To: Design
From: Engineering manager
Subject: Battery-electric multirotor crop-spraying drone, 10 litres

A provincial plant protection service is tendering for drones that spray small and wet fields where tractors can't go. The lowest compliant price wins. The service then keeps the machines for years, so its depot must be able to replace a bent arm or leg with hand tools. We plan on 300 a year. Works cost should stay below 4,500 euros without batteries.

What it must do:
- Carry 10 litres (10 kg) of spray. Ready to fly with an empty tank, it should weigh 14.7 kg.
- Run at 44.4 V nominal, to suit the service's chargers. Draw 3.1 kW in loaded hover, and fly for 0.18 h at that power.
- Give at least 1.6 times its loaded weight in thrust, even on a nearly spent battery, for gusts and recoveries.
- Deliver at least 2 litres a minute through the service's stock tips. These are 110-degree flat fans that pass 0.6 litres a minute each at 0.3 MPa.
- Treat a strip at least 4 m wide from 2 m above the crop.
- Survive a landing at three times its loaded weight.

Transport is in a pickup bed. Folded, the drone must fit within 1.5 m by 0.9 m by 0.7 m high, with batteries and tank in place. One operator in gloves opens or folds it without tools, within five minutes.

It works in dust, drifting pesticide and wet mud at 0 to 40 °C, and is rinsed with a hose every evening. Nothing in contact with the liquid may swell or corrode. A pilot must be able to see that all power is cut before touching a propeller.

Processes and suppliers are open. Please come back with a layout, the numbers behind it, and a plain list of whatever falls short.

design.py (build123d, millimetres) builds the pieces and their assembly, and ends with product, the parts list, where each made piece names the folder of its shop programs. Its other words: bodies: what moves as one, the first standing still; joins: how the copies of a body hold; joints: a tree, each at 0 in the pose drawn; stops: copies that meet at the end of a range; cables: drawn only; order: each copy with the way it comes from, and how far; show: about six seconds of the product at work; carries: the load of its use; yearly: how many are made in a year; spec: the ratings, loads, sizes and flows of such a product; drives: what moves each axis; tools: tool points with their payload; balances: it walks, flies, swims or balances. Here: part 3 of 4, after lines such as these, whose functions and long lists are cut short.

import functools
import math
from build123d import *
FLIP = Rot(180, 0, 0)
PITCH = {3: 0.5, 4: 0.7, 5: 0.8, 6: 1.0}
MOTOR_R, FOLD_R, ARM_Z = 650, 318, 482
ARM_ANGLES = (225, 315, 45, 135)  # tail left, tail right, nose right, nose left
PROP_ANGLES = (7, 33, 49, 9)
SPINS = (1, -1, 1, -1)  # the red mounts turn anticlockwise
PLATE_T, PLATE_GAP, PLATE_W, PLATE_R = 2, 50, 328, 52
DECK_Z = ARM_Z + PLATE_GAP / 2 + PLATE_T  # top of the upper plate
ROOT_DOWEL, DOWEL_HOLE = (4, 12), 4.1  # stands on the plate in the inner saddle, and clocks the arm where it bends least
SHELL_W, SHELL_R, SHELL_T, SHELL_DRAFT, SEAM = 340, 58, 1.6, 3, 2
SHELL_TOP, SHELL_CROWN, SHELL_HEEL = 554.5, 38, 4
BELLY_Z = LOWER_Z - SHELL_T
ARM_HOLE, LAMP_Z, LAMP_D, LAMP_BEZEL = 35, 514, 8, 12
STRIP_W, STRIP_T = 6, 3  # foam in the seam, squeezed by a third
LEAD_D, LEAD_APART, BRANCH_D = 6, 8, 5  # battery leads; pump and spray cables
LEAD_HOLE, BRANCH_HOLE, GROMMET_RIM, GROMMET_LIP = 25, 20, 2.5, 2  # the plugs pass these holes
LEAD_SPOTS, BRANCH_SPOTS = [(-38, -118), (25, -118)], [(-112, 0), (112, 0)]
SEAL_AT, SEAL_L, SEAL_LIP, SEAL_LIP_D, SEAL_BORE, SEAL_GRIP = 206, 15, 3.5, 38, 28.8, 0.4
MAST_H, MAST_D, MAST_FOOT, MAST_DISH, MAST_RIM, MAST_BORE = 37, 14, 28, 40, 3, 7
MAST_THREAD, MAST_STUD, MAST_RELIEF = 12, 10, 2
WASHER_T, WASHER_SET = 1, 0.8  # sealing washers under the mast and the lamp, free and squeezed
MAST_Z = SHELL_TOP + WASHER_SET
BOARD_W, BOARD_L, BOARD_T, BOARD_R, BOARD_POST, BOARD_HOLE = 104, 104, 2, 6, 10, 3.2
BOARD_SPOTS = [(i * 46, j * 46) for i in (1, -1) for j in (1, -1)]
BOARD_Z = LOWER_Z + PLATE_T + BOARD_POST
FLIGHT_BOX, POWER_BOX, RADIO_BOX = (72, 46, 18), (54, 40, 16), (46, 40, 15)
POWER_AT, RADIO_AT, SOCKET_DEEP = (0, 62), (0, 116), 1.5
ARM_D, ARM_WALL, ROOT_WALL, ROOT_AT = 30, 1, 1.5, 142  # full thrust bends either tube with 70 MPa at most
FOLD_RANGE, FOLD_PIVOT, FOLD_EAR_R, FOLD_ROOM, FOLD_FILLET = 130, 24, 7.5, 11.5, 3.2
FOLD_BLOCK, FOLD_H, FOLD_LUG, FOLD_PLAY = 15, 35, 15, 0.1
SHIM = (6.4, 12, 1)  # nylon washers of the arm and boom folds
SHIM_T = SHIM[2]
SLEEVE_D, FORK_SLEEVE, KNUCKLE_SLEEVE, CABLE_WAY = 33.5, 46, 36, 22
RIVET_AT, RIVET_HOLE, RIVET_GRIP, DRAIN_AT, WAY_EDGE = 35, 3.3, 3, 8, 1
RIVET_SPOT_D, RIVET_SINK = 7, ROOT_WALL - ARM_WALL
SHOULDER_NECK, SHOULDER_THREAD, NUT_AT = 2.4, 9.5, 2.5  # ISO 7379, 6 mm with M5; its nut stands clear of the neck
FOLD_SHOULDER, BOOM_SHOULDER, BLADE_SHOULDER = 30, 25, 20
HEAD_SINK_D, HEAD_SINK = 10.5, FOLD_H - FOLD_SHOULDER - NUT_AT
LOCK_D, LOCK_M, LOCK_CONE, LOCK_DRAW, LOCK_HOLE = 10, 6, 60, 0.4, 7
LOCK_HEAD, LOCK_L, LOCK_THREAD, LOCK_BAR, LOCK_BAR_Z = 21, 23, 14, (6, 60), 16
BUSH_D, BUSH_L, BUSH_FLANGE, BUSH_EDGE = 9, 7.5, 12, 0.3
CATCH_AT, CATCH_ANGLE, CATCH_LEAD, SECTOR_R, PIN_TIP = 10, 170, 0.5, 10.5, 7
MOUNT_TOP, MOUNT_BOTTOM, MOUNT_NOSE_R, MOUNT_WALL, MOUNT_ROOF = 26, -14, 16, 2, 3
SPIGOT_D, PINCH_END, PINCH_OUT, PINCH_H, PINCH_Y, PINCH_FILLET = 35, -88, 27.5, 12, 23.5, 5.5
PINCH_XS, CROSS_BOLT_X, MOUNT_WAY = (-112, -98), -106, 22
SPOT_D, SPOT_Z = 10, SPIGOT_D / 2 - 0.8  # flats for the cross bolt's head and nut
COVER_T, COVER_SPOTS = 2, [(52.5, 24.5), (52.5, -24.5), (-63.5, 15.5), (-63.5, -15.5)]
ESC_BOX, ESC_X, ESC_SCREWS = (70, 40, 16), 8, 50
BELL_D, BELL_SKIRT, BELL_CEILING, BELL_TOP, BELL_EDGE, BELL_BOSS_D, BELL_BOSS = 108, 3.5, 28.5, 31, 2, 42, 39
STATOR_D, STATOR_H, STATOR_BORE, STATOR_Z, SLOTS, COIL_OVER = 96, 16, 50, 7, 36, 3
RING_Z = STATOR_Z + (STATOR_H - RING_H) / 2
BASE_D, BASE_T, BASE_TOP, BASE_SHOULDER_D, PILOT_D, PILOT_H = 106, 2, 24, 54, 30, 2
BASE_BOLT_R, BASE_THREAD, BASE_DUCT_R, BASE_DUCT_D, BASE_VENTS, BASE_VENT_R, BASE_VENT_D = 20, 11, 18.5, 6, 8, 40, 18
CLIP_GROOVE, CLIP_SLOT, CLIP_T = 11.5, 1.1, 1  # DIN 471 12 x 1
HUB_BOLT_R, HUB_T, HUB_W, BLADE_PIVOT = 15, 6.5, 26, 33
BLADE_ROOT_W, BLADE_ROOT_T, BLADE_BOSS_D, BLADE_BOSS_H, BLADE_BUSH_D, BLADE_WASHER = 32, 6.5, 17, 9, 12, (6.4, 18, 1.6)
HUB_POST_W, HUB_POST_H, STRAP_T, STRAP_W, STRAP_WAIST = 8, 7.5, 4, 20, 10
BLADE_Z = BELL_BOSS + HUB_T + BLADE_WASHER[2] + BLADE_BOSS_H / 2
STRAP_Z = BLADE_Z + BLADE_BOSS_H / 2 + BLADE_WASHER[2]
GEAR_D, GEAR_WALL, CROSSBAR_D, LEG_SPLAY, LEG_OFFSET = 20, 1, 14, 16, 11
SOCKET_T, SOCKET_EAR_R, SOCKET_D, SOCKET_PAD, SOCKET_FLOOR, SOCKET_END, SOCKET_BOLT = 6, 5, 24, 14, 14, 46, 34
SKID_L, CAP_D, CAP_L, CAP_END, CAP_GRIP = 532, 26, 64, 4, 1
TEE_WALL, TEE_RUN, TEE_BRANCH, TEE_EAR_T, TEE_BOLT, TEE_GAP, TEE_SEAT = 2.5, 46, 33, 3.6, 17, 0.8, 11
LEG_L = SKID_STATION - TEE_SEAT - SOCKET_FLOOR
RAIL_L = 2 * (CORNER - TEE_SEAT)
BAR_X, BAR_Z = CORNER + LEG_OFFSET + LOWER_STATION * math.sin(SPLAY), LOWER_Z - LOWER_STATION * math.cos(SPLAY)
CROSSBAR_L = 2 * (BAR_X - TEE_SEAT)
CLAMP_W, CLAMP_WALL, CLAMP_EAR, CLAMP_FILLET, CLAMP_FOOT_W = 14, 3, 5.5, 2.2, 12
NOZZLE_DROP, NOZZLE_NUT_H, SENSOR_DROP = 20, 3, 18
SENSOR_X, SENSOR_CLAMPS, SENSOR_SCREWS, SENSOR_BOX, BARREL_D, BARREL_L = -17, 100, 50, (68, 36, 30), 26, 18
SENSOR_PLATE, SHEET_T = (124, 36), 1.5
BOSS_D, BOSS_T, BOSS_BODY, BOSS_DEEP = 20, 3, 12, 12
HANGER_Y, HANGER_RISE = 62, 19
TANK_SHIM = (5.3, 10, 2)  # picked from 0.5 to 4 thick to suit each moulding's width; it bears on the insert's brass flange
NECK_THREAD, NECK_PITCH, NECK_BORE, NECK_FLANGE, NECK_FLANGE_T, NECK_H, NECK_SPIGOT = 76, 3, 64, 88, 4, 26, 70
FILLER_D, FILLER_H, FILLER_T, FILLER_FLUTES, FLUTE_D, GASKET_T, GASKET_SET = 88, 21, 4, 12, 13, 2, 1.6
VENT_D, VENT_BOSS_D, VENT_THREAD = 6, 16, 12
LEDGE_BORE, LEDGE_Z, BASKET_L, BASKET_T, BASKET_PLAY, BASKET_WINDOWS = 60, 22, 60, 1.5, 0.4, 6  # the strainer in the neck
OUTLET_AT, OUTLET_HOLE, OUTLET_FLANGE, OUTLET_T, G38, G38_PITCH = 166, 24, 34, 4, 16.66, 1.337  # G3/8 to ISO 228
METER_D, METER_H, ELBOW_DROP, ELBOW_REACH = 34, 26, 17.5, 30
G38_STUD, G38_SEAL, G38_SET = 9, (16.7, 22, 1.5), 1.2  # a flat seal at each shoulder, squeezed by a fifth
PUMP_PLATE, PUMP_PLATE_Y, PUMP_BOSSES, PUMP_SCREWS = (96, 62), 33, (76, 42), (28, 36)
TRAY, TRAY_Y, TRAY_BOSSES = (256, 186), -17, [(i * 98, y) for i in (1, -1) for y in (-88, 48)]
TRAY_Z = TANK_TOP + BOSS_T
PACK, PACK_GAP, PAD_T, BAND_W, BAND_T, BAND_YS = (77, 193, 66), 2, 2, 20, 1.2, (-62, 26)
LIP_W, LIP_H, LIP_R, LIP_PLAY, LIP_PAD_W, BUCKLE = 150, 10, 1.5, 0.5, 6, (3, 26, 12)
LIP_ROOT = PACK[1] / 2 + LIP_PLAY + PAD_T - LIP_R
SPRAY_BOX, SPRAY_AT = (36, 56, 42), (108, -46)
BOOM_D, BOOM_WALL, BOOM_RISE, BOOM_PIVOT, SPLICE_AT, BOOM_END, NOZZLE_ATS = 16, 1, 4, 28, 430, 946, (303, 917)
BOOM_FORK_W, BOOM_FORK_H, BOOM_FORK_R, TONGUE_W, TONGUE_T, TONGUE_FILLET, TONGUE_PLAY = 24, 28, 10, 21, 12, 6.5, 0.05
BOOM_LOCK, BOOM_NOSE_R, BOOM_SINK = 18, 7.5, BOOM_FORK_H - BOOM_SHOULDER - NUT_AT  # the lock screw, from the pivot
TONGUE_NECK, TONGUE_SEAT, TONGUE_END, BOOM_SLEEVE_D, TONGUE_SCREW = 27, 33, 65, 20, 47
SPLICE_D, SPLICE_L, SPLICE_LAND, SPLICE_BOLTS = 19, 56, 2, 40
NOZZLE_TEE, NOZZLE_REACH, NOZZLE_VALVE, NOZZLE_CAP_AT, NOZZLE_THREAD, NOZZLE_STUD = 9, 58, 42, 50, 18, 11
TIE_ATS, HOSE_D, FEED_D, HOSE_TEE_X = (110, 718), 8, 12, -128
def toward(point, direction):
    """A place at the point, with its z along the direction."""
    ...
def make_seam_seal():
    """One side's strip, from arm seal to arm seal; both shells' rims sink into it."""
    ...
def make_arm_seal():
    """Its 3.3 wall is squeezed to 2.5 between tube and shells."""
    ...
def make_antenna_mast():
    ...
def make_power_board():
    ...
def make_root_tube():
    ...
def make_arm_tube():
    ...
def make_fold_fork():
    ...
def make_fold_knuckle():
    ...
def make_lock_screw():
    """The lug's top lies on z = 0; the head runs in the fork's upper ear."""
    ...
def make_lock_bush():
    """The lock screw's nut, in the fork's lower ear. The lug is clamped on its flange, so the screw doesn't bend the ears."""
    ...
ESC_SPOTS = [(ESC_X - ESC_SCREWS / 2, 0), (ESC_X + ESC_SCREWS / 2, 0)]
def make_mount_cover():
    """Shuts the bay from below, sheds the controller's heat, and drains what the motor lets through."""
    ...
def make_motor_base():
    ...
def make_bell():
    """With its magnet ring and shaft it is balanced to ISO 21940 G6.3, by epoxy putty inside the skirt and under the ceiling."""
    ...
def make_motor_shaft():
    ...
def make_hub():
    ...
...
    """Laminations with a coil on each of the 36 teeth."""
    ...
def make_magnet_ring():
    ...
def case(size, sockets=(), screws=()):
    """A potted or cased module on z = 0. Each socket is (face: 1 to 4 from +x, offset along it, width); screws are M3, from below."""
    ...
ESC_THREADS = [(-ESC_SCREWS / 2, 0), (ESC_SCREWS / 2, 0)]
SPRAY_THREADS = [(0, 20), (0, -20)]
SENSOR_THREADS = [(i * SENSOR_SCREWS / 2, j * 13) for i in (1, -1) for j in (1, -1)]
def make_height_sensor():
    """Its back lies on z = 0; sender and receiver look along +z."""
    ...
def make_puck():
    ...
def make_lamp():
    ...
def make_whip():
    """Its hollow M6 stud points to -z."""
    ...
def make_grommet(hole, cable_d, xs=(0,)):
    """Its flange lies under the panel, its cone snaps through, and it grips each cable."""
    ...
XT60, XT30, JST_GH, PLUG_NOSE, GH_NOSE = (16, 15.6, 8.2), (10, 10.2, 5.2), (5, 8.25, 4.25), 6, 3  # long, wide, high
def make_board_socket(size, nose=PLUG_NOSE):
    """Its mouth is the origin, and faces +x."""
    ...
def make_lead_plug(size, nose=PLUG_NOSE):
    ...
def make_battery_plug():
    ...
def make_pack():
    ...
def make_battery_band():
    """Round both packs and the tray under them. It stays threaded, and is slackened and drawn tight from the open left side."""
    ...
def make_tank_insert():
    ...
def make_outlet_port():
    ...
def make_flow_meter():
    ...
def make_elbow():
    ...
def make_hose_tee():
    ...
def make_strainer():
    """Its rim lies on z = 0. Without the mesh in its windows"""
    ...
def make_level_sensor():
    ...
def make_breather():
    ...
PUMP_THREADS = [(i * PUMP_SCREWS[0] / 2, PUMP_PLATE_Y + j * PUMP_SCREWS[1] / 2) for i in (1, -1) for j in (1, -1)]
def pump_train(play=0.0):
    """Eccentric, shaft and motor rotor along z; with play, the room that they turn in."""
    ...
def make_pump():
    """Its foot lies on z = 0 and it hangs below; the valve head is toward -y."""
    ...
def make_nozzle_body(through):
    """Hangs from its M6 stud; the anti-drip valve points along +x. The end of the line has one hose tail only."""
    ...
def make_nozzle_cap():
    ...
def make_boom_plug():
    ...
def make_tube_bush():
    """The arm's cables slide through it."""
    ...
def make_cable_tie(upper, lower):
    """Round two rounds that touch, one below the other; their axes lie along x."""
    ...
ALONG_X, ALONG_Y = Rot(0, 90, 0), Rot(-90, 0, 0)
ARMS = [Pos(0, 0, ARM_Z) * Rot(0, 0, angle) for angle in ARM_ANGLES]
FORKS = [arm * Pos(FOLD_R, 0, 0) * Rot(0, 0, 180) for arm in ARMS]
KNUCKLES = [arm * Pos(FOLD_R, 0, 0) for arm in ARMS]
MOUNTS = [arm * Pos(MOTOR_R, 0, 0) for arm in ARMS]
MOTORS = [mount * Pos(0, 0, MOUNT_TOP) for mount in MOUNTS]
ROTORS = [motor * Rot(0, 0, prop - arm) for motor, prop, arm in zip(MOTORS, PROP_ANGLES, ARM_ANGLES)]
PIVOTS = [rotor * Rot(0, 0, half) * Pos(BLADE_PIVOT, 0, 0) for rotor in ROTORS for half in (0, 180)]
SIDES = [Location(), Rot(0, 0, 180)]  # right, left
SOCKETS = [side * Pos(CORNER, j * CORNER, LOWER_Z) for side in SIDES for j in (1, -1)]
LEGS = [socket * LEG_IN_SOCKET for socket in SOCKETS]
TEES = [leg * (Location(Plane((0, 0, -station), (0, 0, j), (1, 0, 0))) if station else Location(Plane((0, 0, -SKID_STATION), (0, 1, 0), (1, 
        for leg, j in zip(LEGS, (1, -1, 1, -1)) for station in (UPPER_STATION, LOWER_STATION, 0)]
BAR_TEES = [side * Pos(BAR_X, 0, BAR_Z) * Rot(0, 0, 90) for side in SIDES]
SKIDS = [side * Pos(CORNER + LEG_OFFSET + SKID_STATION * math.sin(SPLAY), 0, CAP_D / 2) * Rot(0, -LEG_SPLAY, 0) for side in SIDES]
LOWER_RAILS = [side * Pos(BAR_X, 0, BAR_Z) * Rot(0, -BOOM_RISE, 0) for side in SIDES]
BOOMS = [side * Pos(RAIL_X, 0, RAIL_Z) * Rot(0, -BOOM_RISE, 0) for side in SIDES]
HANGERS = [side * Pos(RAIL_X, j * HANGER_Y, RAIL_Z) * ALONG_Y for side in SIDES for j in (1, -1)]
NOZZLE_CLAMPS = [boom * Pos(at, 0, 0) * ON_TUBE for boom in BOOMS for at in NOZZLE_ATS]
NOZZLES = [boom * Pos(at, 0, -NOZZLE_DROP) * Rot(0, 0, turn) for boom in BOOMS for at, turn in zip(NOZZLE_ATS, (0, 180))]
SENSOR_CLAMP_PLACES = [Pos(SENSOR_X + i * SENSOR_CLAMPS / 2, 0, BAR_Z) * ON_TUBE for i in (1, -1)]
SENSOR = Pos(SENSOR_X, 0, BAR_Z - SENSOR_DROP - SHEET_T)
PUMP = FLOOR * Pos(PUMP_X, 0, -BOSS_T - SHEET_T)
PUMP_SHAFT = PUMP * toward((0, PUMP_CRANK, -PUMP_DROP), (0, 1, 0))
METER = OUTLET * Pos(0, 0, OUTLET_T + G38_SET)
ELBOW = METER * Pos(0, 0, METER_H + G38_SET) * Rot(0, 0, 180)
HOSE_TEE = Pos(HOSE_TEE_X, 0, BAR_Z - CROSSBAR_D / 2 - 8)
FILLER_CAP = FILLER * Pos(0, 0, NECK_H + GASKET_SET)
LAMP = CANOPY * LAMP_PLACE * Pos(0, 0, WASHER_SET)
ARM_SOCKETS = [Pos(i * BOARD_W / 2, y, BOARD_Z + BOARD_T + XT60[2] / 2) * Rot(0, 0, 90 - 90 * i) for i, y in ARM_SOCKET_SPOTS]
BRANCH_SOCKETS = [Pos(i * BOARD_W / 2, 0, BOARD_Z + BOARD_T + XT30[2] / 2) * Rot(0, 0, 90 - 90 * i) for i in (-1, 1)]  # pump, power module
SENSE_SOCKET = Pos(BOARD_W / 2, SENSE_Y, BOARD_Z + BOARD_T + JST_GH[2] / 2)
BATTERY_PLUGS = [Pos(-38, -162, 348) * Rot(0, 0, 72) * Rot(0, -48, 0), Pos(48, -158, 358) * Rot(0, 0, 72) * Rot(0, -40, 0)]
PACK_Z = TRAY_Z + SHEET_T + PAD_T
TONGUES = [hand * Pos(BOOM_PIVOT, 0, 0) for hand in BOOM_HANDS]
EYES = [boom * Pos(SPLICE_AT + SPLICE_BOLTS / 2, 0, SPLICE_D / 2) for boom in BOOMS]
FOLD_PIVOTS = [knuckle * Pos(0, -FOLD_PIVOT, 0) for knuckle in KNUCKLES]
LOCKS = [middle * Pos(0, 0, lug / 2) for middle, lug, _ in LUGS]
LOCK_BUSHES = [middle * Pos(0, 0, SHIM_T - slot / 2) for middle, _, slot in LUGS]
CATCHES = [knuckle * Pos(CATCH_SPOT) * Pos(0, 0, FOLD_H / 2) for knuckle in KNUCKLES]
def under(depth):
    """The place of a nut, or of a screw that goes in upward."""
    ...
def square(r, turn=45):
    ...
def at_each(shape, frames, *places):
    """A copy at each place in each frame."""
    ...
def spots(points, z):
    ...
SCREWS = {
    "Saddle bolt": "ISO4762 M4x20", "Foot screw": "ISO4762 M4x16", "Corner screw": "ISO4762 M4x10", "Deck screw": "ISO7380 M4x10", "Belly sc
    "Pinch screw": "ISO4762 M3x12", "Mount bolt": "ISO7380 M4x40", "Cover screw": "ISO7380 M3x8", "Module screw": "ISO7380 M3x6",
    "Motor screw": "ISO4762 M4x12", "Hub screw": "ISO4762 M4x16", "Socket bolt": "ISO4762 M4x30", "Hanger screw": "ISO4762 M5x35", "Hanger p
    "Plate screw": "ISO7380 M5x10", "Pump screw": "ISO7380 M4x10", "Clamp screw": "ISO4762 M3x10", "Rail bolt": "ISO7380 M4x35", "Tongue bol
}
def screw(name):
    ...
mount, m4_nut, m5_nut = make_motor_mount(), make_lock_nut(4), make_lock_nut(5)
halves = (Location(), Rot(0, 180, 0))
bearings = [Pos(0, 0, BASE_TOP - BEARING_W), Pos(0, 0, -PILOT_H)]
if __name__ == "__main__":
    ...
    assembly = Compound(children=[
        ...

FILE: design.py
        *at_each(make_seam_seal(), square(0, 0), Pos(0, 0, ARM_Z - STRIP_T / 2)),  # Seam seal
        *at_each(make_grommet(LEAD_HOLE, LEAD_D, (-LEAD_APART / 2, LEAD_APART / 2)), spots(LEAD_SPOTS, BELLY_Z)),  # Lead grommet
        *at_each(make_grommet(BRANCH_HOLE, BRANCH_D), spots(BRANCH_SPOTS, BELLY_Z)),  # Grommet
        Pos(0, 0, BOARD_Z) * make_power_board(),  # Power board-1
        *at_each(make_standoff(), spots(BOARD_SPOTS, BOARD_Z - BOARD_POST)),  # Board post
        *at_each(screw("Board screw"), spots(BOARD_SPOTS, BOARD_Z), Pos(0, 0, BOARD_T), under(BOARD_POST + PLATE_T)),  # Board screw
        *at_each(make_board_socket(XT60), ARM_SOCKETS),  # Arm socket
        *at_each(make_lead_plug(XT60), ARM_SOCKETS),  # Arm plug
        *at_each(make_board_socket(XT30), BRANCH_SOCKETS),  # Branch socket
        *at_each(make_lead_plug(XT30), BRANCH_SOCKETS),  # Branch plug
        SENSE_SOCKET * make_board_socket(JST_GH, GH_NOSE),  # Sense socket-1
        SENSE_SOCKET * make_lead_plug(JST_GH, GH_NOSE),  # Sense plug-1
        Pos(0, 0, DECK_Z) * case(FLIGHT_BOX, [(1, 0, 34), (3, 0, 34), (2, 0, 56), (4, 0, 56)]),  # Flight controller-1
        Pos(*POWER_AT, DECK_Z) * case(POWER_BOX, [(1, 0, 12), (4, 0, 16)]),  # Power module-1
        Pos(*RADIO_AT, DECK_Z) * case(RADIO_BOX, [(1, 0, 8), (3, 0, 16)]),  # Radio-1
        Pos(0, 0, MAST_Z - WASHER_T) * ring(MAST_THREAD, MAST_FOOT, WASHER_T),  # Mast seal-1
        Pos(0, 0, MAST_Z) * make_antenna_mast(),  # Antenna mast-1
        Pos(0, 0, SHELL_TOP) * under(SHELL_T) * hexagon(18, 6, MAST_THREAD),  # Mast nut-1
        Pos(0, 0, MAST_Z + MAST_H) * make_puck(),  # Satellite antenna-1
        LAMP * Pos(0, 0, -WASHER_T) * ring(LAMP_D, LAMP_BEZEL, WASHER_T),  # Lamp seal-1
        LAMP * make_lamp(),  # Status lamp-1
        LAMP * under(WASHER_SET + SHELL_T) * hexagon(10, 2, LAMP_D),  # Lamp nut-1
        *at_each(make_root_tube(), ARMS, Pos(ROOT_AT, 0, 0) * ALONG_X),  # Root tube
        *at_each(make_arm_seal(), ARMS, Pos(SEAL_AT, 0, 0) * ALONG_X),  # Arm seal
        *at_each(make_tube_bush(), ARMS, toward((ROOT_AT, 0, 0), (-1, 0, 0))),  # Tube bush
        *at_each(make_fold_fork(), FORKS),  # Fold fork
        *at_each(make_fold_knuckle(), KNUCKLES),  # Fold knuckle
        *at_each(make_rivet(), [fork * Pos(0, 0, -RIVET_SINK) for fork in FORKS] + KNUCKLES, Pos(RIVET_AT, 0, SLEEVE_D / 2)),  # Fold rivet
        *at_each(ring(*SHIM), FOLD_PIVOTS, Pos(0, 0, FOLD_LUG / 2), under(FOLD_LUG / 2)),  # Fold washer
        *at_each(make_shoulder_screw(FOLD_SHOULDER), FOLD_PIVOTS, Pos(0, 0, FOLD_H / 2 - HEAD_SINK)),  # Pivot screw
        *at_each(m5_nut, FOLD_PIVOTS, under(FOLD_H / 2)),  # Pivot nut
        *at_each(make_lock_pin(), CATCHES),  # Lock pin
        *at_each(make_lock_bush(), LOCK_BUSHES),  # Lock bush
        *at_each(make_lock_screw(), LOCKS),  # Lock screw
        *at_each(make_dowel(*LOCK_BAR), LOCKS, Pos(-LOCK_BAR[1] / 2, 0, LOCK_BAR_Z) * ALONG_X),  # Lock bar
        FORKS[2] * Pos(DRAIN_AT, 0, 0) * under(FOLD_H / 2) * make_whip(),  # Whip antenna-1
        *at_each(make_arm_tube(), KNUCKLES, Pos(FOLD_BLOCK, 0, 0) * ALONG_X),  # Arm tube
        *at_each(mount, MOUNTS[0::2]),  # Red mount
        *at_each(mount, MOUNTS[1::2]),  # Black mount
        *at_each(screw("Pinch screw"), MOUNTS, *[Pos(x, PINCH_Y, PINCH_H / 2) for x in PINCH_XS]),  # Pinch screw
        *at_each(screw("Mount bolt"), MOUNTS, Pos(CROSS_BOLT_X, 0, SPOT_Z)),  # Mount bolt
        *at_each(m4_nut, MOUNTS, Pos(CROSS_BOLT_X, 0, 0) * under(SPOT_Z)),  # Mount nut
        *at_each(make_mount_cover(), MOUNTS, Pos(0, 0, MOUNT_BOTTOM - COVER_T)),  # Mount cover
        *at_each(screw("Cover screw"), MOUNTS, *[place * FLIP for place in spots(COVER_SPOTS, MOUNT_BOTTOM - COVER_T)]),  # Cover screw
        *at_each(case(ESC_BOX, screws=ESC_THREADS), MOUNTS, Pos(ESC_X, 0, MOUNT_BOTTOM)),  # Speed controller
        *at_each(screw("Module screw"), MOUNTS, *[place * FLIP for place in spots(ESC_SPOTS, MOUNT_BOTTOM - COVER_T)]),  # Module screw
        *at_each(make_motor_base(), MOTORS),  # Motor base
        *at_each(screw("Motor screw"), MOTORS, *[place * under(MOUNT_ROOF) for place in square(BASE_BOLT_R)]),  # Motor screw
        *at_each(make_stator(), MOTORS, Pos(0, 0, STATOR_Z)),  # Stator
        *at_each(make_bearing_outer(), MOTORS, *bearings),  # Bearing outer
        *at_each(make_bearing_inner(), ROTORS, *bearings),  # Bearing inner
        *at_each(make_wave_washer(), ROTORS, Pos(0, 0, BASE_TOP)),  # Wave washer
        *at_each(make_bell(), ROTORS),  # Bell
        *at_each(make_magnet_ring(), ROTORS, Pos(0, 0, RING_Z)),  # Magnet ring
        *at_each(make_motor_shaft(), ROTORS),  # Motor shaft
        *at_each(make_circlip(), ROTORS, Pos(0, 0, -PILOT_H - CLIP_T - 0.05)),  # Circlip
        *at_each(make_hub(), ROTORS, Pos(0, 0, BELL_BOSS)),  # Hub
        *at_each(screw("Hub screw"), ROTORS, *[place * Pos(0, 0, BELL_BOSS + HUB_T) for place in square(HUB_BOLT_R)]),  # Hub screw
        *at_each(make_left_blade(), [p for k, p in enumerate(PIVOTS) if SPINS[k // 2] > 0], Pos(0, 0, BLADE_Z)),  # Left blade
        *at_each(make_right_blade(), [p for k, p in enumerate(PIVOTS) if SPINS[k // 2] < 0], Pos(0, 0, BLADE_Z)),  # Right blade
        *at_each(make_blade_bush(), PIVOTS, Pos(0, 0, BLADE_Z)),  # Blade bush
        *at_each(ring(*BLADE_WASHER), PIVOTS, Pos(0, 0, BELL_BOSS + HUB_T), Pos(0, 0, BLADE_Z + BLADE_BOSS_H / 2)),  # Blade washer
        *at_each(make_hub_strap(), ROTORS, Pos(0, 0, STRAP_Z)),  # Hub strap
        *at_each(make_shoulder_screw(BLADE_SHOULDER), PIVOTS, Pos(0, 0, STRAP_Z + STRAP_T)),  # Blade bolt
        *at_each(m5_nut, PIVOTS, Pos(0, 0, BELL_BOSS) * FLIP),  # Blade nut
        *at_each(make_leg_socket(), SOCKETS),  # Leg socket
        *at_each(make_leg(), LEGS, Pos(0, 0, -SOCKET_FLOOR - LEG_L)),  # Leg
        *at_each(screw("Socket bolt"), LEGS, toward((0, SOCKET_D / 2, -SOCKET_BOLT), (0, 1, 0))),  # Socket bolt
        *at_each(m4_nut, LEGS, toward((0, -SOCKET_D / 2, -SOCKET_BOLT), (0, -1, 0))),  # Socket nut
        *at_each(make_skid(), SKIDS, Pos(0, -SKID_L / 2, 0) * ALONG_Y),  # Skid
        *at_each(make_skid_cap(), SKIDS, *[toward((0, j * SKID_L / 2, 0), (0, j, 0)) for j in (1, -1)]),  # Skid cap
        *at_each(make_rail(), BOOMS + LOWER_RAILS, Pos(0, -RAIL_L / 2, 0) * ALONG_Y),  # Rail
        Pos(-CROSSBAR_L / 2, 0, BAR_Z) * ALONG_X * make_crossbar(),  # Crossbar-1
        *at_each(make_tee_half(), TEES, *halves),  # Tee half
        *at_each(make_crossbar_tee_half(), BAR_TEES, *halves),  # Crossbar tee half
        *at_each(make_tee_screw(), TEES + BAR_TEES, *[half * Pos(TEE_BOLT, TEE_BOLT, TEE_GAP / 2 + TEE_EAR_T) for half in halves]),  # Tee screw
        make_tank(),  # Tank-1
        *at_each(make_tank_insert(), BOSS_PLACES),  # Tank insert
        *at_each(make_tank_hanger(), HANGERS),  # Tank hanger
        *at_each(screw("Hanger pinch screw"), HANGERS, toward((CLAMP_EAR, clamp_rise(GEAR_D), 0), (1, 0, 0))),  # Hanger pinch screw
        *at_each(ring(*TANK_SHIM), BOSS_PLACES[:4], Pos(0, 0, BOSS_T)),  # Tank shim
        *at_each(screw("Hanger screw"), HANGERS, toward((CLAMP_FOOT_W / 2, -HANGER_RISE, 0), (1, 0, 0))),  # Hanger screw
        FILLER * make_filler_neck(),  # Filler neck-1
        FILLER * Pos(0, 0, LEDGE_Z) * make_strainer(),  # Strainer-1
        FILLER_CAP * make_filler_cap(),  # Filler cap-1
        FILLER_CAP * Pos(0, 0, -GASKET_T) * make_cap_gasket(),  # Cap gasket-1
        FILLER_CAP * Pos(0, 0, VENT_THREAD) * make_breather(),  # Vent plug-1
        OUTLET * make_outlet_port(),  # Outlet port-1
        *at_each(ring(*G38_SEAL), [METER, ELBOW], FLIP),  # Outlet seal
        METER * make_flow_meter(),  # Flow meter-1
        ELBOW * make_elbow(),  # Outlet elbow-1
        BOSS_PLACES[-1] * Pos(0, 0, BOSS_T) * make_level_sensor(),  # Level sensor-1
        PUMP * Pos(0, PUMP_PLATE_Y, 0) * make_pump_plate(),  # Pump plate-1
        PUMP * make_pump(),  # Pump-1
        PUMP_SHAFT * pump_train(),  # Pump shaft-1
        *at_each(screw("Pump screw"), [PUMP], *spots(PUMP_THREADS, SHEET_T)),  # Pump screw
        Pos(0, 0, TRAY_Z) * make_battery_tray(),  # Battery tray-1
        *at_each(screw("Plate screw"), BOSS_PLACES[4:12], Pos(0, 0, BOSS_T + SHEET_T)),  # Plate screw
        Pos(0, TRAY_Y, TRAY_Z + SHEET_T) * make_battery_pad(),  # Battery pad-1
        *at_each(make_lip_pad(), [Pos(0, TRAY_Y, TRAY_Z) * Rot(0, 0, turn) for turn in (0, 180)], Pos(0, LIP_ROOT + LIP_R, LIP_H)),  # Lip pad
        *at_each(make_pack(), [Pos(i * (PACK[0] + PACK_GAP) / 2, TRAY_Y, PACK_Z) for i in (-1, 1)]),  # Battery
        *at_each(make_battery_band(), [Pos(0, y, TRAY_Z) for y in BAND_YS]),  # Battery strap
        *at_each(make_battery_plug(), BATTERY_PLUGS),  # Battery plug
        Pos(*SPRAY_AT, TRAY_Z + SHEET_T) * case(SPRAY_BOX, [(4, 0, 24), (2, 0, 24)], SPRAY_THREADS),  # Spray controller-1
        *at_each(screw("Module screw"), spots(SPRAY_SPOTS, TRAY_Z), FLIP),  # Module screw
        *at_each(make_sensor_clamp(), SENSOR_CLAMP_PLACES),  # Sensor clamp
        *at_each(screw("Clamp screw"), SENSOR_CLAMP_PLACES, toward((CLAMP_EAR, clamp_rise(CROSSBAR_D), 0), (1, 0, 0))),  # Clamp screw
        SENSOR * make_sensor_plate(),  # Sensor plate-1
        *at_each(screw("Plate screw"), [SENSOR], *[Pos(i * SENSOR_CLAMPS / 2, 0, 0) * FLIP for i in (1, -1)]),  # Plate screw
        SENSOR * FLIP * make_height_sensor(),  # Height sensor-1
        *at_each(screw("Module screw"), [SENSOR], *spots(SENSOR_THREADS, SHEET_T)),  # Module screw
        HOSE_TEE * make_hose_tee(),  # Hose tee-1
        *at_each(make_cable_tie(CROSSBAR_D, 16), [Pos(HOSE_TEE_X + i * 15, 0, BAR_Z) for i in (1, -1)]),  # Tee tie

        *at_each(make_boom_fork(), BOOMS),  # Boom fork
        *at_each(screw("Rail bolt"), BOOMS, Pos(0, 0, BOOM_FORK_H / 2)),  # Rail bolt
        *at_each(m4_nut, BOOMS, under(BOOM_FORK_H / 2)),  # Rail nut
        *at_each(make_boom_tongue(), TONGUES),  # Boom tongue
        *at_each(ring(*SHIM), BOOMS, Pos(BOOM_PIVOT, 0, TONGUE_T / 2), Pos(BOOM_PIVOT, 0, 0) * under(TONGUE_T / 2)),  # Boom washer
        *at_each(make_shoulder_screw(BOOM_SHOULDER), BOOMS, Pos(BOOM_PIVOT, 0, BOOM_FORK_H / 2 - BOOM_SINK)),  # Boom pivot
        *at_each(m5_nut, BOOMS, Pos(BOOM_PIVOT, 0, 0) * under(BOOM_FORK_H / 2)),  # Boom nut
        *at_each(make_inner_boom(), BOOMS, Pos(BOOM_PIVOT + TONGUE_SEAT, 0, 0) * ALONG_X),  # Inner boom
        *at_each(screw("Tongue bolt"), BOOMS, Pos(BOOM_PIVOT + TONGUE_SCREW, 0, 0) * under(BOOM_SLEEVE_D / 2)),  # Tongue bolt
        *at_each(make_lock_nut(3), BOOMS, Pos(BOOM_PIVOT + TONGUE_SCREW, 0, BOOM_SLEEVE_D / 2)),  # Tongue nut
        *at_each(make_boom_splice(), BOOMS, Pos(SPLICE_AT, 0, 0) * ALONG_X),  # Boom splice
        *at_each(screw("Splice bolt"), BOOMS, Pos(SPLICE_AT - SPLICE_BOLTS / 2, 0, SPLICE_D / 2)),  # Splice bolt
        *at_each(make_eye_bolt(25), EYES),  # Stay eye
        *at_each(m4_nut, BOOMS, *[Pos(SPLICE_AT + i * SPLICE_BOLTS / 2, 0, 0) * under(SPLICE_D / 2) for i in (-1, 1)]),  # Splice nut
        *at_each(make_outer_boom(), BOOMS, Pos(SPLICE_AT + SPLICE_LAND / 2, 0, 0) * ALONG_X),  # Outer boom
        *at_each(make_boom_plug(), BOOMS, Pos(BOOM_END, 0, 0) * ALONG_X),  # Boom plug
        *at_each(make_nozzle_clamp(), NOZZLE_CLAMPS),  # Nozzle clamp
        *at_each(screw("Clamp screw"), NOZZLE_CLAMPS, toward((CLAMP_EAR, clamp_rise(BOOM_D), 0), (1, 0, 0))),  # Clamp screw
        *at_each(hexagon(10, NOZZLE_NUT_H, 6), NOZZLES),  # Nozzle nut
        *at_each(make_nozzle_body(True), NOZZLES[0::2]),  # Line nozzle
        *at_each(make_nozzle_body(False), NOZZLES[1::2]),  # End nozzle
        *at_each(make_nozzle_cap(), NOZZLES, Pos(0, 0, -NOZZLE_CAP_AT)),  # Nozzle cap
        *at_each(make_cable_tie(BOOM_D, HOSE_D), BOOMS, *[Pos(at, 0, 0) for at in TIE_ATS]),  # Hose tie
    ])


# ---------------------------------------------------------------- the product

BLACK, RED = "black anodised", "#b3262e anodised"
ALLOY, SHEET, NYLON = "aluminium 6061-T6", "aluminium 5052-H32", "PA6-GF30"
ARM_NAMES = ("tail left", "tail right", "nose right", "nose left")
SIDE_NAMES = ("right", "left")


def made(name, material, finish, **more):
    return {name: {"folder": name.lower().replace(" ", "_"), "material": material, "finish": finish, **more}}


def bought(name, sold_as, material, finish, grams, *threads, **more):
    return {name: {"bought": sold_as, "material": material, "finish": finish, "grams": grams, **({"threads": list(threads)} if threads else {}), **more}}


def thread(male, d, z0, z1, pitch=None, at=(0, 0)):
    return {"male": male, "d": d, "pitch": pitch or PITCH[d], "from": [*at, z0], "to": [*at, z1]}


def one(name, k=0):
    return f"{name}-{k + 1}"


def some(name, k, each):
    """The copies of a piece that belong to the k-th arm, side or leg."""
    return [one(name, k * each + i) for i in range(each)]


def point(place, x=0, y=0, z=0):
    return [round(v, 3) for v in (place * Pos(x, y, z)).position]


def way(place, x=0, y=0, z=0):
    return [round(b - a, 6) for a, b in zip(place.position, (place * Pos(x, y, z)).position)]


def mount_of(k):
    return one("Red mount" if SPINS[k] > 0 else "Black mount", k // 2)


def blades_of(k):
    return some("Left blade" if SPINS[k] > 0 else "Right blade", k // 2, 2)


PIECES = {
    **{k: v for name in ("Lower plate", "Upper plate", "Shell post", "Upper saddle", "Lower saddle", "Root tube", "Arm tube", "Fold fork", "Fold knuckle", "Mount cover", "Motor base", "Bell", "Hub", "Hub strap", "Leg socket", "Leg", "Skid", "Rail", "Crossbar",
                         "Tank hanger", "Sensor clamp", "Nozzle clamp", "Boom fork", "Boom tongue", "Inner boom", "Outer boom", "Boom splice", "Belly washer") for k, v in made(name, ALLOY, BLACK).items()},
    **made("Spacer", ALLOY, RED),
    **made("Antenna mast", ALLOY, BLACK, threads=[thread(True, MAST_THREAD, -MAST_STUD, -MAST_RELIEF, 1)]),
    **made("Red mount", ALLOY, RED, folder="motor_mount"),
    **made("Black mount", ALLOY, BLACK, folder="motor_mount"),
    **made("Motor shaft", "stainless steel 420", "stainless steel"),
    **made("Lock screw", "stainless steel 303", "stainless steel", threads=[thread(True, LOCK_M, -LOCK_L, LOCK_THREAD - LOCK_L)]),
    **made("Lock bush", "brass C360", "nickel", threads=[thread(False, LOCK_M, 0, -BUSH_L)]),
    **made("Blade bush", "brass C360", "brass"),
    **made("Left blade", NYLON, "black plastic"),
    **made("Right blade", NYLON, "black plastic"),
    **made("Tee half", NYLON, "black plastic"),
    **made("Crossbar tee half", NYLON, "black plastic"),
    **made("Top shell", "ASA", "white plastic"),
    **made("Bottom shell", "ASA", "white plastic"),
    **made("Tank", "HDPE", "#eeeeea plastic"),
    **made("Filler neck", "HDPE", "#eeeeea plastic", threads=[thread(True, NECK_THREAD, NECK_FLANGE_T + NECK_RELIEF, NECK_H, NECK_PITCH)]),
    **made("Filler cap", "acetal (POM)", "black plastic", threads=[thread(False, NECK_THREAD, FILLER_T - FILLER_H, -CAP_RELIEF, NECK_PITCH)]),
    **made("Cap gasket", "rubber FKM", "black rubber"),
    **made("Arm seal", "rubber EPDM", "black rubber"),
    **made("Skid cap", "rubber EPDM", "black rubber"),
    **made("Battery pad", "foam", "black foam"),
    **made("Seam seal", "foam", "#eeeeea foam"),  # closed-cell EPDM
    **made("Battery tray", SHEET, BLACK),
    **made("Pump plate", SHEET, BLACK),
    **made("Sensor plate", SHEET, BLACK),
    **made("Power board", "FR4", "green"),
    **{name: {"bought": size, "material": "stainless steel", "finish": "blackened steel"} for name, size in SCREWS.items()},
    **{name: {"bought": "ISO10511 M4", "material": "stainless steel", "finish": "blackened steel"} for name in ("Mount nut", "Socket nut", "Rail nut", "Splice nut")},
    "Tee screw": {"bought": "TAPPING 4.2x16", "material": "stainless steel", "finish": "blackened steel"},
    "Tongue nut": {"bought": "ISO10511 M3", "material": "stainless steel", "finish": "blackened steel"},
    **{name: {"bought": "ISO7040 M5", "material": "stainless steel", "finish": "blackened steel"} for name in ("Blade nut", "Pivot nut", "Boom nut")},  # each sets its pivot's friction
    "Nozzle nut": {"bought": "ISO4035 M6", "material": "stainless steel", "finish": "blackened steel"},  # locks the nozzle in line with the boom
    "Mast nut": {"bought": "ISO4035 M12x1", "material": "stainless steel"},
    "Bearing outer": {"bought": "BEARING 6901", "material": "stainless steel"},  # with rubber seals on both sides, not shields
    "Bearing inner": {"bought": "BEARING 6901", "material": "stainless steel"},
    **{name: {"bought": f"ISO2338 {d}x{length}", "material": "stainless steel"} for name, (d, length) in (("Root dowel", ROOT_DOWEL), ("Lock bar", LOCK_BAR))},
    "Shell washer": {"bought": "NYLON M3"},
    **bought("Blade washer", "large plastic washer M6, 6.4 x 18 x 1.6, nylon", "nylon", "black plastic", 0.4),
    **bought("Fold washer", "plastic washer M6, 6.4 x 12 x 1, thin, nylon", "nylon", "white plastic", 0.1),
    **bought("Boom washer", "plastic washer M6, 6.4 x 12 x 1, thin, nylon", "nylon", "white plastic", 0.1),
    **bought("Tank shim", "shim washer 5.3 x 10 x 2, stainless A2", "stainless steel", "stainless steel", 0.9),
    **bought("Wave washer", "wave spring washer 12 x 18 x 0.2, for 12 mm shaft, 25 N, stainless", "stainless spring steel", "stainless steel", 0.2, flexible=True),
    **{k: v for name, length, grade, grams in (("Blade bolt", BLADE_SHOULDER, "A4-80", 8.2), ("Boom pivot", BOOM_SHOULDER, "A2-70", 9.3), ("Pivot screw", FOLD_SHOULDER, "A2-70", 10.4))
       for k, v in bought(name, f"shoulder screw 6 x {length}, M5, ISO 7379, stainless {grade}", "stainless steel", "blackened steel", grams, thread(True, 5, -length - SHOULDER_NECK, -length - SHOULDER_THREAD)).items()},
    **bought("Lock pin", "low-knob detent pin 6 x 35, knob 16 x 8, stainless, 17 kN double shear, drawn by 20 N", "stainless steel 304", "blackened steel", 17.5),  # without its sprung ball
    **bought("Fold rivet", "dome-head blind rivet 3.2 x 6, aluminium, set in a grip of 3", "aluminium AlMg3.5", BLACK, 0.3, set=True),
    **bought("Circlip", "shaft circlip DIN 471 12 x 1, groove 11.5 x 1.1", "stainless spring steel", "stainless steel", 0.5),
    **bought("Stay anchor", "eye bolt M4 x 12, stainless A2", "stainless steel", "stainless steel", 4, thread(True, 4, 0, -12)),
    **bought("Stay eye", "eye bolt M4 x 25, stainless A2", "stainless steel", "stainless steel", 5, thread(True, 4, 0, -25)),
    **bought("Board post", "hexagon standoff M3 x 10, female-female, 5.5 across flats, brass", "brass", "brass", 1.76, thread(False, 3, 0, BOARD_POST / 2), thread(False, 3, BOARD_POST, BOARD_POST / 2)),
    **bought("Lead grommet", "split snap-in cable entry grommet with strain relief, 25 mm hole, two 6 mm cables, 1.6 mm panel", "rubber EPDM", "black rubber", 3, flexible=True),
    **bought("Grommet", "split snap-in cable entry grommet with strain relief, 20 mm hole, one 5 mm cable, 1.6 mm panel", "rubber EPDM", "black rubber", 2, flexible=True),
    **bought("Tube bush", "open ribbed tube end bush for tube dia. 30 x 1.5", "polyethylene", "black plastic", 1.8, flexible=True),
    **bought("Mast seal", "flat rubber washer 12 x 28 x 1, EPDM", "rubber EPDM", "black rubber", 0.6),
    **bought("Lamp seal", "flat rubber washer 8 x 12 x 1, EPDM", "rubber EPDM", "black rubber", 0.1),
    **bought("Outlet seal", "flat rubber sealing washer for G3/8, 16.7 x 22 x 1.5, FKM", "rubber FKM", "black rubber", 0.4),
    **bought("Boom plug", "ribbed tube end plug for tube dia. 16 x 1", "polyethylene", "black plastic", 1, flexible=True),
    **bought("Hose tie", "cable tie 3.6 x 140, nylon, 180 N", "nylon", "black plastic", 0.5, flexible=True),
    **bought("Tee tie", "cable tie 3.6 x 140, nylon, 180 N", "nylon", "black plastic", 0.6, flexible=True),
    **bought("Battery strap", "hook-and-loop battery strap 20 x 550 with buckle", "webbing", "black fabric", 12, flexible=True),
    **bought("Lip pad", "self-adhesive foam tape 6 x 2, EPDM, 150 long", "foam", "black foam", 0.3),
    **bought("Stator", "frameless outrunner motor 9616, 36N42P, 110 KV, 50 V, 60 A, 2.5 N m rated, 5 N m peak", "electrical steel", "copper", 340),
    **bought("Magnet ring", "frameless outrunner motor 9616, 36N42P, 110 KV, 50 V, 60 A, 2.5 N m rated, 5 N m peak", "steel", "nickel", 135),
    **bought("Speed controller", "brushless speed controller, sensorless field-oriented, 12S 50 V 80 A, potted", "aluminium", "dark grey paint", 75, *[thread(False, 3, 0, 6, at=at) for at in ESC_THREADS]),
    **bought("Battery", "lithium polymer battery pack 12S 44.4 V 8 Ah 25C, with thermistor and protection board that cuts off charge currents over 16 A", "lithium cells", "#2b302e plastic", 1900),
    **bought("Battery plug", "two-pole anti-spark battery plug and socket, 7 mm contacts, 70 A, 150 A peak", "PA6", "#e0a020 plastic", 24),  # the mated pair as one solid
    **bought("Arm socket", "XT60PW board socket, 60 A", "PA6", "#e0a020 plastic", 3.5),
    **bought("Arm plug", "XT60 plug, 60 A", "PA6", "#e0a020 plastic", 3.5),
    **bought("Branch socket", "XT30PW board socket, 15 A", "PA6", "#e0a020 plastic", 1),
    **bought("Branch plug", "XT30 plug, 15 A", "PA6", "#e0a020 plastic", 1),
    **bought("Sense socket", "JST GH board socket, 4 pins, 1 A", "PA6", "white plastic", 0.2),
    **bought("Sense plug", "JST GH plug, 4 pins, 1 A", "PA6", "white plastic", 0.1),
    **bought("Flight controller", "flight controller module with gyroscopes, accelerometers, barometer and battery inputs, 5 V 2 W", "aluminium", "dark grey paint", 85),
    **bought("Power module", "power module, 12 to 60 V in, 5 V 3 A out", "aluminium", "dark grey paint", 40),
    **bought("Radio", "control and telemetry receiver module, 5 V 1 W", "ABS", "#30343c plastic", 22),
    **bought("Satellite antenna", "satellite receiver and compass module, 5 V 0.5 W", "ASA", "black plastic", 45),
    **bought("Whip antenna", "whip antenna 245 mm, M6 bulkhead stud", "TPE", "black plastic", 20, thread(True, 6, 0, -6)),
    **bought("Status lamp", "panel status lamp, three-colour LED, 5 V 0.2 W, M8, IP67", "PC", "#7d8a78 plastic", 3, thread(True, LAMP_D, 0, -12, 0.75)),
    **bought("Lamp nut", "panel nut M8 x 0.75", "brass", "nickel", 0.6, thread(False, LAMP_D, 0, 2, 0.75)),
    **bought("Height sensor", "ultrasonic height sensor module, 5 V 0.5 W, IP67", "ABS", "black plastic", 60, *[thread(False, 3, 0, 6, at=at) for at in SENSOR_THREADS]),
    **bought("Spray controller", "spray controller module with flow and level inputs, 5 V 1 W, IP67", "ABS", "black plastic", 55, *[thread(False, 3, 0, 6, at=at) for at in SPRAY_THREADS]),
    **bought("Level sensor", "capacitive liquid level sensor, 5 V, M5 stud, IP67", "ABS", "#eeeeea plastic", 9, thread(True, 5, 0, -8)),
    **bought("Pump", "brushless diaphragm pump motor unit with driver, 36 to 60 V 150 W, 5 L/min, self-priming, built-in bypass valve at 0.35 MPa, IP67", "PP", "black plastic", 320, *[thread(False, 4, 0, -10, at=at) for at in PUMP_THREADS]),
    **bought("Pump shaft", "brushless diaphragm pump motor unit with driver, 36 to 60 V 150 W, 5 L/min, self-priming, built-in bypass valve at 0.35 MPa, IP67", "stainless steel", "stainless steel", 70),
    **bought("Tank insert", "spin-weld tank boss with blind brass insert M5, brass flange 10 flush with its face", "HDPE", "#eeeeea plastic", 4, thread(False, 5, BOSS_T, BOSS_T - BOSS_DEEP)),
    **bought("Outlet port", "spin-weld tank port G3/8", "HDPE", "black plastic", 4, thread(False, G38, OUTLET_T, -4, G38_PITCH)),
    **bought("Strainer", "tank filler strainer basket 60 x 60, 50 mesh", "PP", "white plastic", 11),
    **bought("Flow meter", "turbine flow meter G3/8, 0.3 to 6 L/min, 5 V", "acetal", "black plastic", 22, thread(True, G38, 0, -G38_STUD, G38_PITCH), thread(False, G38, METER_H, METER_H - G38_STUD, G38_PITCH)),
    **bought("Outlet elbow", "swivelling push-in elbow G3/8, 12 mm tube, acetal, 10 bar", "acetal", "#20243c plastic", 16, thread(True, G38, 0, -G38_STUD, G38_PITCH)),
    **bought("Hose tee", "push-in reducing tee, 12 to 8 and 8 mm tube, acetal, 10 bar", "acetal", "#28344c plastic", 12),
    **bought("Vent plug", "tank breather check valve M6 with its seal, lets 10 L/min of air in at 20 mbar", "PP", "black plastic", 1.5, thread(True, VENT_D, 0, -VENT_THREAD)),
    **bought("Line nozzle", "spray nozzle body with anti-drip valve, tee for 8 mm hose", "acetal", "black plastic", 38, thread(True, 6, 0, NOZZLE_STUD), thread(True, NOZZLE_THREAD, -NOZZLE_CAP_AT, -NOZZLE_CAP_AT - 10, 1.5)),
    **bought("End nozzle", "spray nozzle body with anti-drip valve, end of line for 8 mm hose", "acetal", "black plastic", 34, thread(True, 6, 0, NOZZLE_STUD), thread(True, NOZZLE_THREAD, -NOZZLE_CAP_AT, -NOZZLE_CAP_AT - 10, 1.5)),
    **bought("Nozzle cap", "flat-fan spray tip 110-015 in its cap, with FKM gasket, 0.6 L/min at 0.3 MPa", "acetal", "#2f6b45 plastic", 9, thread(False, NOZZLE_THREAD, 0, -10, 1.5)),
}

# Home, a lock pin is held by its ball and its weight; drawn, it is in the hand, and falls back if let go
PIN_OUT, PIN_FREE = FOLD_H + PIN_TIP + 1, (FOLD_H + FOLD_LUG) / 2 + PIN_TIP + 1  # a lock pin is right out; it has left the sector
LOCK_OUT, LOCK_FREE = (360 * (LOCK_L + lift) / PITCH[LOCK_M] for lift in ((FOLD_H - FOLD_LUG) / 2 + 1, 1))
# Before an arm is folded, each hub is turned across its arm and the blades are laid back along it
STOWED = {joint: value for name, arm, prop, spin in zip(ARM_NAMES, ARM_ANGLES, PROP_ANGLES, SPINS)
          for joint, value in ((f"{name} rotor", spin * (arm + 90 - prop) % 360), (f"{name} blade 1", 90), (f"{name} blade 2", -90))}
bodies, joints, stops, joins, drives = {"frame": []}, [], [], [], []
for k, name in enumerate(ARM_NAMES):
    arm, rotor, lock, catch = (f"{name} {part}" for part in ("arm", "rotor", "lock", "catch"))
    bodies[arm] = [one("Fold knuckle", k), one("Fold rivet", 4 + k), one("Arm tube", k), mount_of(k), *some("Pinch screw", k, 2), one("Mount bolt", k), one("Mount nut", k), one("Mount cover", k), *some("Cover screw", k, 4),
                   one("Speed controller", k), *some("Module screw", k, 2), one("Motor base", k), *some("Motor screw", k, 4), one("Stator", k), *some("Bearing outer", k, 2)]
    bodies[lock], bodies[catch] = [one("Lock screw", k), one("Lock bar", k)], [one("Lock pin", k)]
    bodies[rotor] = [one("Bell", k), one("Magnet ring", k), one("Motor shaft", k), *some("Bearing inner", k, 2), one("Wave washer", k), one("Circlip", k), one("Hub", k), *some("Hub screw", k, 4), *some("Blade washer", k, 4), one("Hub strap", k),
                     *some("Blade bolt", k, 2), *some("Blade nut", k, 2)]
    joints += [
        {"name": lock, "type": "screw", "on": "frame", "moves": lock, "at": point(LOCKS[k]), "axis": [0, 0, 1], "pitch": PITCH[LOCK_M], "range": [0, LOCK_OUT], "comes_out": True},
        {"name": catch, "type": "slide", "on": "frame", "moves": catch, "at": point(CATCHES[k]), "axis": [0, 0, 1], "range": [0, PIN_OUT], "comes_out": True, "holds_by": "hand", "after": {rotor: STOWED[rotor]}},
        {"name": f"{name} fold", "type": "hinge", "on": "frame", "moves": arm, "at": point(FOLD_PIVOTS[k]), "axis": [0, 0, -1], "range": [0, FOLD_RANGE], "holds_by": [one("Lock screw", k), one("Fold knuckle", k)],
         "after": {lock: LOCK_FREE, catch: PIN_FREE, **STOWED}},
        {"name": rotor, "type": "hinge", "on": arm, "moves": rotor, "at": point(MOTORS[k]), "axis": [0, 0, SPINS[k]]},
    ]
    stops += [{"joint": f"{name} fold", "at": end, "between": [one("Fold knuckle", k), one("Fold fork", k)]} for end in (0, FOLD_RANGE)]
    stops += [{"joint": lock, "at": 0, "between": [one("Lock screw", k), one("Fold knuckle", k)]}, {"joint": catch, "at": 0, "between": [one("Lock pin", k), one("Fold fork", k)]}]
    drives.append({"joint": rotor, "by": [one("Stator", k), one("Magnet ring", k)], "rated": 2.5, "peak": 5, "speed": 25500})
    for i, copy in enumerate(blades_of(k)):
        leaf = f"{name} blade {i + 1}"
        bodies[leaf] = [copy, one("Blade bush", 2 * k + i)]
        joins.append([*bodies[leaf], "overmould"])
        joints.append({"name": leaf, "type": "hinge", "on": rotor, "moves": leaf, "at": point(PIVOTS[2 * k + i], z=BLADE_Z), "axis": [0, 0, 1], "range": [-91, 91], "holds_by": [one("Blade washer", 4 * k + 2 * i + 1), copy]})
        stops += [{"joint": leaf, "at": end, "between": [copy, one("Hub", k)]} for end in (-91, 91)]
    joins += [
        *[[half, one("Root tube", k), "clamp"] for half in some("Lower saddle", k, 2) + some("Upper saddle", k, 2)],
        [one("Root dowel", k), one("Lower saddle", 2 * k), "press"],
        [one("Arm seal", k), one("Root tube", k), "press"],
        [one("Tube bush", k), one("Root tube", k), "press"],
        [one("Seam seal", k), "Bottom shell-1", "glue"],
        [one("Root tube", k), one("Fold fork", k), "glue"],
        [one("Arm tube", k), one("Fold knuckle", k), "glue"],
        [one("Arm tube", k), mount_of(k), "clamp"],
        [one("Stator", k), one("Motor base", k), "glue"],
        [one("Magnet ring", k), one("Bell", k), "glue"],
        [one("Motor shaft", k), one("Bell", k), "press"],
        [one("Circlip", k), one("Motor shaft", k), "snap"],
        *[[outer, one("Motor base", k), "press"] for outer in some("Bearing outer", k, 2)],
        [one("Arm socket", k), "Power board-1", "solder"],
        [one("Arm plug", k), one("Arm socket", k), "press"],  # its sprung contacts hold it
        [one("Tank hanger", k), one("Rail", k // 2), "clamp"],
        [one("Skid cap", k), one("Skid", k // 2), "press"],
    ]
    for tee, other in enumerate((one("Rail", k // 2), one("Rail", 2 + k // 2), one("Skid", k // 2))):
        joins += [[half, held, "clamp"] for half in some("Tee half", 3 * k + tee, 2) for held in (one("Leg", k), other)]
for k, name in enumerate(SIDE_NAMES):
    boom, lock = f"{name} boom", f"{name} boom lock"
    bodies[lock] = [one("Lock screw", 4 + k), one("Lock bar", 4 + k)]
    bodies[boom] = [*[one(piece, k) for piece in ("Boom tongue", "Inner boom", "Tongue bolt", "Tongue nut", "Boom splice", "Splice bolt", "Stay eye", "Outer boom", "Boom plug", "Line nozzle", "End nozzle")],
                    *[copy for piece in ("Splice nut", "Nozzle clamp", "Nozzle nut", "Nozzle cap", "Hose tie") for copy in some(piece, k, 2)], *some("Clamp screw", k + 1, 2)]
    joints += [
        {"name": lock, "type": "screw", "on": "frame", "moves": lock, "at": point(LOCKS[4 + k]), "axis": way(BOOMS[k], z=1), "pitch": PITCH[LOCK_M], "range": [0, LOCK_OUT], "comes_out": True},
        {"name": boom, "type": "hinge", "on": "frame", "moves": boom, "at": point(TONGUES[k]), "axis": way(TONGUES[k], z=-1), "range": [0, 90], "holds_by": [one("Lock screw", 4 + k), one("Boom tongue", k)], "after": {lock: LOCK_FREE}},
    ]
    stops.append({"joint": lock, "at": 0, "between": [one("Lock screw", 4 + k), one("Boom tongue", k)]})
    stops += [{"joint": boom, "at": end, "between": [one("Boom tongue", k), one("Boom fork", k)]} for end in (0, 90)]
    tubes = (one("Inner boom", k), one("Outer boom", k))
    joins += [
        [one("Boom fork", k), one("Rail", k), "glue"],  # bonded, and clocked by the rail bolt
        [tubes[0], one("Boom tongue", k), "glue"],
        *[[piece, one("Boom splice", k), "glue"] for piece in tubes],
        [one("Boom plug", k), tubes[1], "press"],
        *[[clamp, piece, "clamp"] for clamp, piece in zip(some("Nozzle clamp", k, 2), tubes)],
        *[[tie, piece, "tie"] for tie, piece in zip(some("Hose tie", k, 2), tubes)],
        *[[half, held, "clamp"] for half in some("Crossbar tee half", k, 2) for held in ("Crossbar-1", one("Rail", 2 + k))],
        [one("Sensor clamp", k), "Crossbar-1", "clamp"],
        *[[one("Tee tie", k), held, "tie"] for held in ("Crossbar-1", "Hose tee-1")],
        *[[one("Battery strap", k), held, "tie"] for held in ("Battery-1", "Battery-2")],  # drawn tight through a buckle and closed by hook and loop
        [one("Branch socket", k), "Power board-1", "solder"],
        [one("Branch plug", k), one("Branch socket", k), "press"],  # its sprung contacts hold it
        *[[one(grommet, k), "Bottom shell-1", "snap"] for grommet in ("Lead grommet", "Grommet")],
    ]
bodies["pump shaft"] = ["Pump shaft-1"]
bodies["filler cap"] = ["Filler cap-1", "Cap gasket-1", "Vent plug-1"]
joints += [
    {"name": "pump", "type": "hinge", "on": "frame", "moves": "pump shaft", "at": point(PUMP_SHAFT), "axis": way(PUMP_SHAFT, z=1)},
    {"name": "filler cap", "type": "screw", "on": "frame", "moves": "filler cap", "at": point(FILLER), "axis": way(FILLER, z=1), "pitch": NECK_PITCH, "range": [0, 360 * 6], "comes_out": True},
]
drives.append({"joint": "pump", "by": ["Pump-1", "Pump shaft-1"], "rated": 0.2, "peak": 0.4, "speed": 21600})
joins += [
    *[[fitting, "Tank-1", "weld"] for fitting in [*some("Tank insert", 0, len(BOSS_PLACES)), "Outlet port-1", "Filler neck-1"]],  # spin-welded
    *[[module, "Upper plate-1", "glue"] for module in ("Flight controller-1", "Power module-1", "Radio-1")],  # on foam adhesive pads, which aren't drawn
    ["Satellite antenna-1", "Antenna mast-1", "glue"],  # on such a pad too
    *[[pad, "Battery tray-1", "glue"] for pad in ("Battery pad-1", *some("Lip pad", 0, 2))],
    ["Strainer-1", "Filler neck-1", "rests"],
    ["Sense socket-1", "Power board-1", "solder"],
    ["Sense plug-1", "Sense socket-1", "press"],  # without its latch
    *[[one("Lock bush", k), fork, "press"] for k, fork in enumerate(some("Fold fork", 0, 4) + some("Boom fork", 0, 2))],
    *[[one("Lock bar", k), one("Lock screw", k), "press"] for k in range(len(LOCKS))],
]

# Order of assembly
WORLD, ABOVE, BELOW = Location(), [0, 0, 1], [0, 0, -1]


def put(copies, source=None, travel=40, **more):
    return {"put": [copies] if isinstance(copies, str) else copies, **({"from": source, "travel": travel} if source else {}), **more}


def group(name, *steps):
    return {"group": name, "steps": list(steps)}


def fit_bush(k):
    """In through the fork's mouth, then pressed down by a drift through the upper ear."""
    return put(one("Lock bush", k), path=[way(LOCKS[k], z=BUSH_L - SHIM_T + 1), way(LOCKS[k], x=25)])


def fit_lock(k):
    name = f"lock {k + 1}"
    return [group(name, put(one("Lock screw", k)), put(one("Lock bar", k), way(LOCKS[k], x=1))), put(f"@{name}", way(LOCKS[k], z=1))]


def gear_side(k):
    out, boom = way(LEGS[2 * k], x=1), BOOMS[k]
    inward, fore, aft = way(LEGS[2 * k], x=-1), way(boom, y=1), way(boom, y=-1)
    halves = some("Tee half", k, 12)
    rail = group(f"{SIDE_NAMES[k]} rail", put(one("Rail", k)), put(one("Boom fork", k), fore, RAIL_L), fit_bush(4 + k), put(one("Rail bolt", k), way(boom, z=1)), put(one("Rail nut", k), way(boom, z=-1), 15),
                 put(one("Tank hanger", 2 * k), fore, 80), put(one("Tank hanger", 2 * k + 1), aft, 80), put(some("Hanger pinch screw", k, 2), way(SIDES[k], x=1), 20))
    return [rail, group(f"{SIDE_NAMES[k]} gear", put(one("Skid", k)), put(halves[5::6], inward), put(some("Leg", k, 2), out), put(halves[1::6] + halves[3::6], inward), put(one("Rail", 2 + k), out),
                        put(f"@{SIDE_NAMES[k]} rail", out, 60), put(halves[0::2], out), put(some("Tee screw", k, 12)[0::2], out, 20), put(some("Tee screw", k, 12)[1::2], inward, 20),
                        put(one("Skid cap", 2 * k), fore, CAP_L + 5), put(one("Skid cap", 2 * k + 1), aft, CAP_L + 5))]


def fit_gear(k):
    return [put(f"@{SIDE_NAMES[k]} gear", way(LEGS[2 * k], z=-1), 60), put(some("Socket bolt", k, 2), way(SIDES[k], y=1)), put(some("Socket nut", k, 2), way(SIDES[k], y=-1), 15)]


def outer_arm(k):
    name, inward = ARM_NAMES[k], way(ARMS[k], x=-1)
    outers, inners = some("Bearing outer", k, 2), some("Bearing inner", k, 2)
    return [
        group(f"{name} bell", put(one("Bell", k)), put(one("Magnet ring", k), BELOW), put(one("Motor shaft", k), ABOVE, 50)),
        group(f"{name} motor", put(one("Motor base", k)), put([outers[0], inners[0]], ABOVE, 15), put([outers[1], inners[1]], BELOW, 15), put([one("Stator", k), one("Wave washer", k)], ABOVE), put(f"@{name} bell", ABOVE, 45), put(one("Circlip", k), BELOW, 10)),
        group(f"{name} cover", put(one("Mount cover", k)), put(one("Speed controller", k), ABOVE), put(some("Module screw", k, 2), BELOW, 15)),
        group(f"{name} arm", put(mount_of(k)), put(f"@{name} motor", ABOVE, 20), put(some("Motor screw", k, 4), BELOW, 60), put(f"@{name} cover", BELOW), put(some("Cover screw", k, 4), BELOW, 15),
              put(one("Arm tube", k), inward, 60), put(one("Mount bolt", k), ABOVE, 45), put(one("Mount nut", k), BELOW, 15), put(some("Pinch screw", k, 2), ABOVE, 20),
              put(one("Fold knuckle", k), inward, 50), put(one("Fold rivet", 4 + k), ABOVE, 10)),
        put(f"@{name} arm", way(ARMS[k], x=1)), put(some("Fold washer", k, 2), way(ARMS[k], y=-1), 20), put(one("Pivot screw", k), ABOVE, 45), put(one("Pivot nut", k), BELOW, 15),
        put(one("Lock pin", k), ABOVE, 45), *fit_lock(k),
    ]


def propeller(k):
    washers = some("Blade washer", k, 4)
    name = f"{ARM_NAMES[k]} propeller"
    blades = [group(f"{name} blade {i + 1}", put(bush), put(copy, ABOVE)) for i, (copy, bush) in enumerate(zip(blades_of(k), some("Blade bush", k, 2)))]  # moulded round its bush
    return [*blades, group(name, put(one("Hub", k)), put(washers[0::2], ABOVE), *[put(f"@{leaf['group']}", ABOVE) for leaf in blades],
                           put(washers[1::2], ABOVE), put(one("Hub strap", k), ABOVE), put(some("Blade bolt", k, 2), ABOVE), put(some("Blade nut", k, 2), BELOW, 15)),
            put(f"@{name}", ABOVE), put(some("Hub screw", k, 4), ABOVE)]


def boom_half(k):
    out, up, down = way(BOOMS[k], x=1), way(BOOMS[k], z=1), way(BOOMS[k], z=-1)
    clamps = some("Nozzle clamp", k, 2)
    return [
        group(f"{SIDE_NAMES[k]} boom", put(one("Boom tongue", k)), put(one("Inner boom", k), out), put(one("Tongue bolt", k), down), put(one("Tongue nut", k), up, 15), put(clamps[0], out, 150), put(one("Boom splice", k), out),
              put(one("Outer boom", k), out), put([one("Splice bolt", k), one("Stay eye", k)], up), put(some("Splice nut", k, 2), down, 15), put(clamps[1], out, 50), put(one("Boom plug", k), out, 20),
              put(some("Clamp screw", k + 1, 2), way(BOOMS[k], y=1), 20), put(some("Nozzle nut", k, 2), down, 10), put([one("Line nozzle", k), one("End nozzle", k)], down, 20), put(some("Nozzle cap", k, 2), down, 20), put(some("Hose tie", k, 2), in_place="tied")),
        put(f"@{SIDE_NAMES[k]} boom", out, 60), put(some("Boom washer", k, 2), way(BOOMS[k], y=1), 25), put(one("Boom pivot", k), up, 45), put(one("Boom nut", k), down, 15), *fit_lock(4 + k),
    ]


FLOOR_DOWN, FILLER_UP = way(FLOOR, z=-1), way(FILLER, z=1)
order = [
    put("Lower plate-1"), put(some("Board post", 0, 4), ABOVE), put(some("Board screw", 0, 8)[1::2], BELOW, 15),
    group("belly", put("Bottom shell-1"), put(some("Lead grommet", 0, 2) + some("Grommet", 0, 2), BELOW, 15), put(some("Seam seal", 0, 4), ABOVE, 10)), put("@belly", BELOW),
    put(some("Spacer", 0, 9), ABOVE), put(some("Belly washer", 0, 9), BELOW, 10), put(some("Belly screw", 0, 7) + some("Stay anchor", 0, 2), BELOW, 20),
    *[step for k, name in enumerate(ARM_NAMES) for step in (group(f"{name} saddle", put(one("Lower saddle", 2 * k)), put(one("Root dowel", k), BELOW, 15)), put(f"@{name} saddle", ABOVE))],
    put(some("Lower saddle", 0, 8)[1::2], ABOVE), put(some("Corner screw", 0, 4), BELOW, 20), put(some("Leg socket", 0, 4), BELOW), put(some("Foot screw", 0, 12), BELOW, 30),
    *[step for k, name in enumerate(ARM_NAMES) for step in (
        group(f"{name} root", put(one("Root tube", k)), put(one("Fold fork", k), way(ARMS[k], x=1), 55), put(one("Fold rivet", k), ABOVE, 10), fit_bush(k),
              put(one("Arm seal", k), way(ARMS[k], x=-1), 80), put(one("Tube bush", k), way(ARMS[k], x=-1), 15)), put(f"@{name} root", ABOVE))],
    put(some("Upper saddle", 0, 8), ABOVE), put(some("Saddle bolt", 0, 16), ABOVE, 35),
    group("upper deck", put("Upper plate-1"), put(some("Shell post", 0, 4), ABOVE), put(some("Post screw", 0, 4), BELOW, 15), put(["Flight controller-1", "Power module-1", "Radio-1"], ABOVE)),
    put("@upper deck", ABOVE), put(some("Deck screw", 0, 25), ABOVE, 20),
    # With the top shell off, the board is changed over the tail's rim, and its plugs are reached through the side windows
    group("board", put("Power board-1"), put(some("Arm socket", 0, 4) + some("Branch socket", 0, 2) + ["Sense socket-1"], ABOVE, 20)), put("@board", path=[[0, 0, 19], [0, -240, 0]]), put(some("Board screw", 0, 8)[0::2], ABOVE, 60),
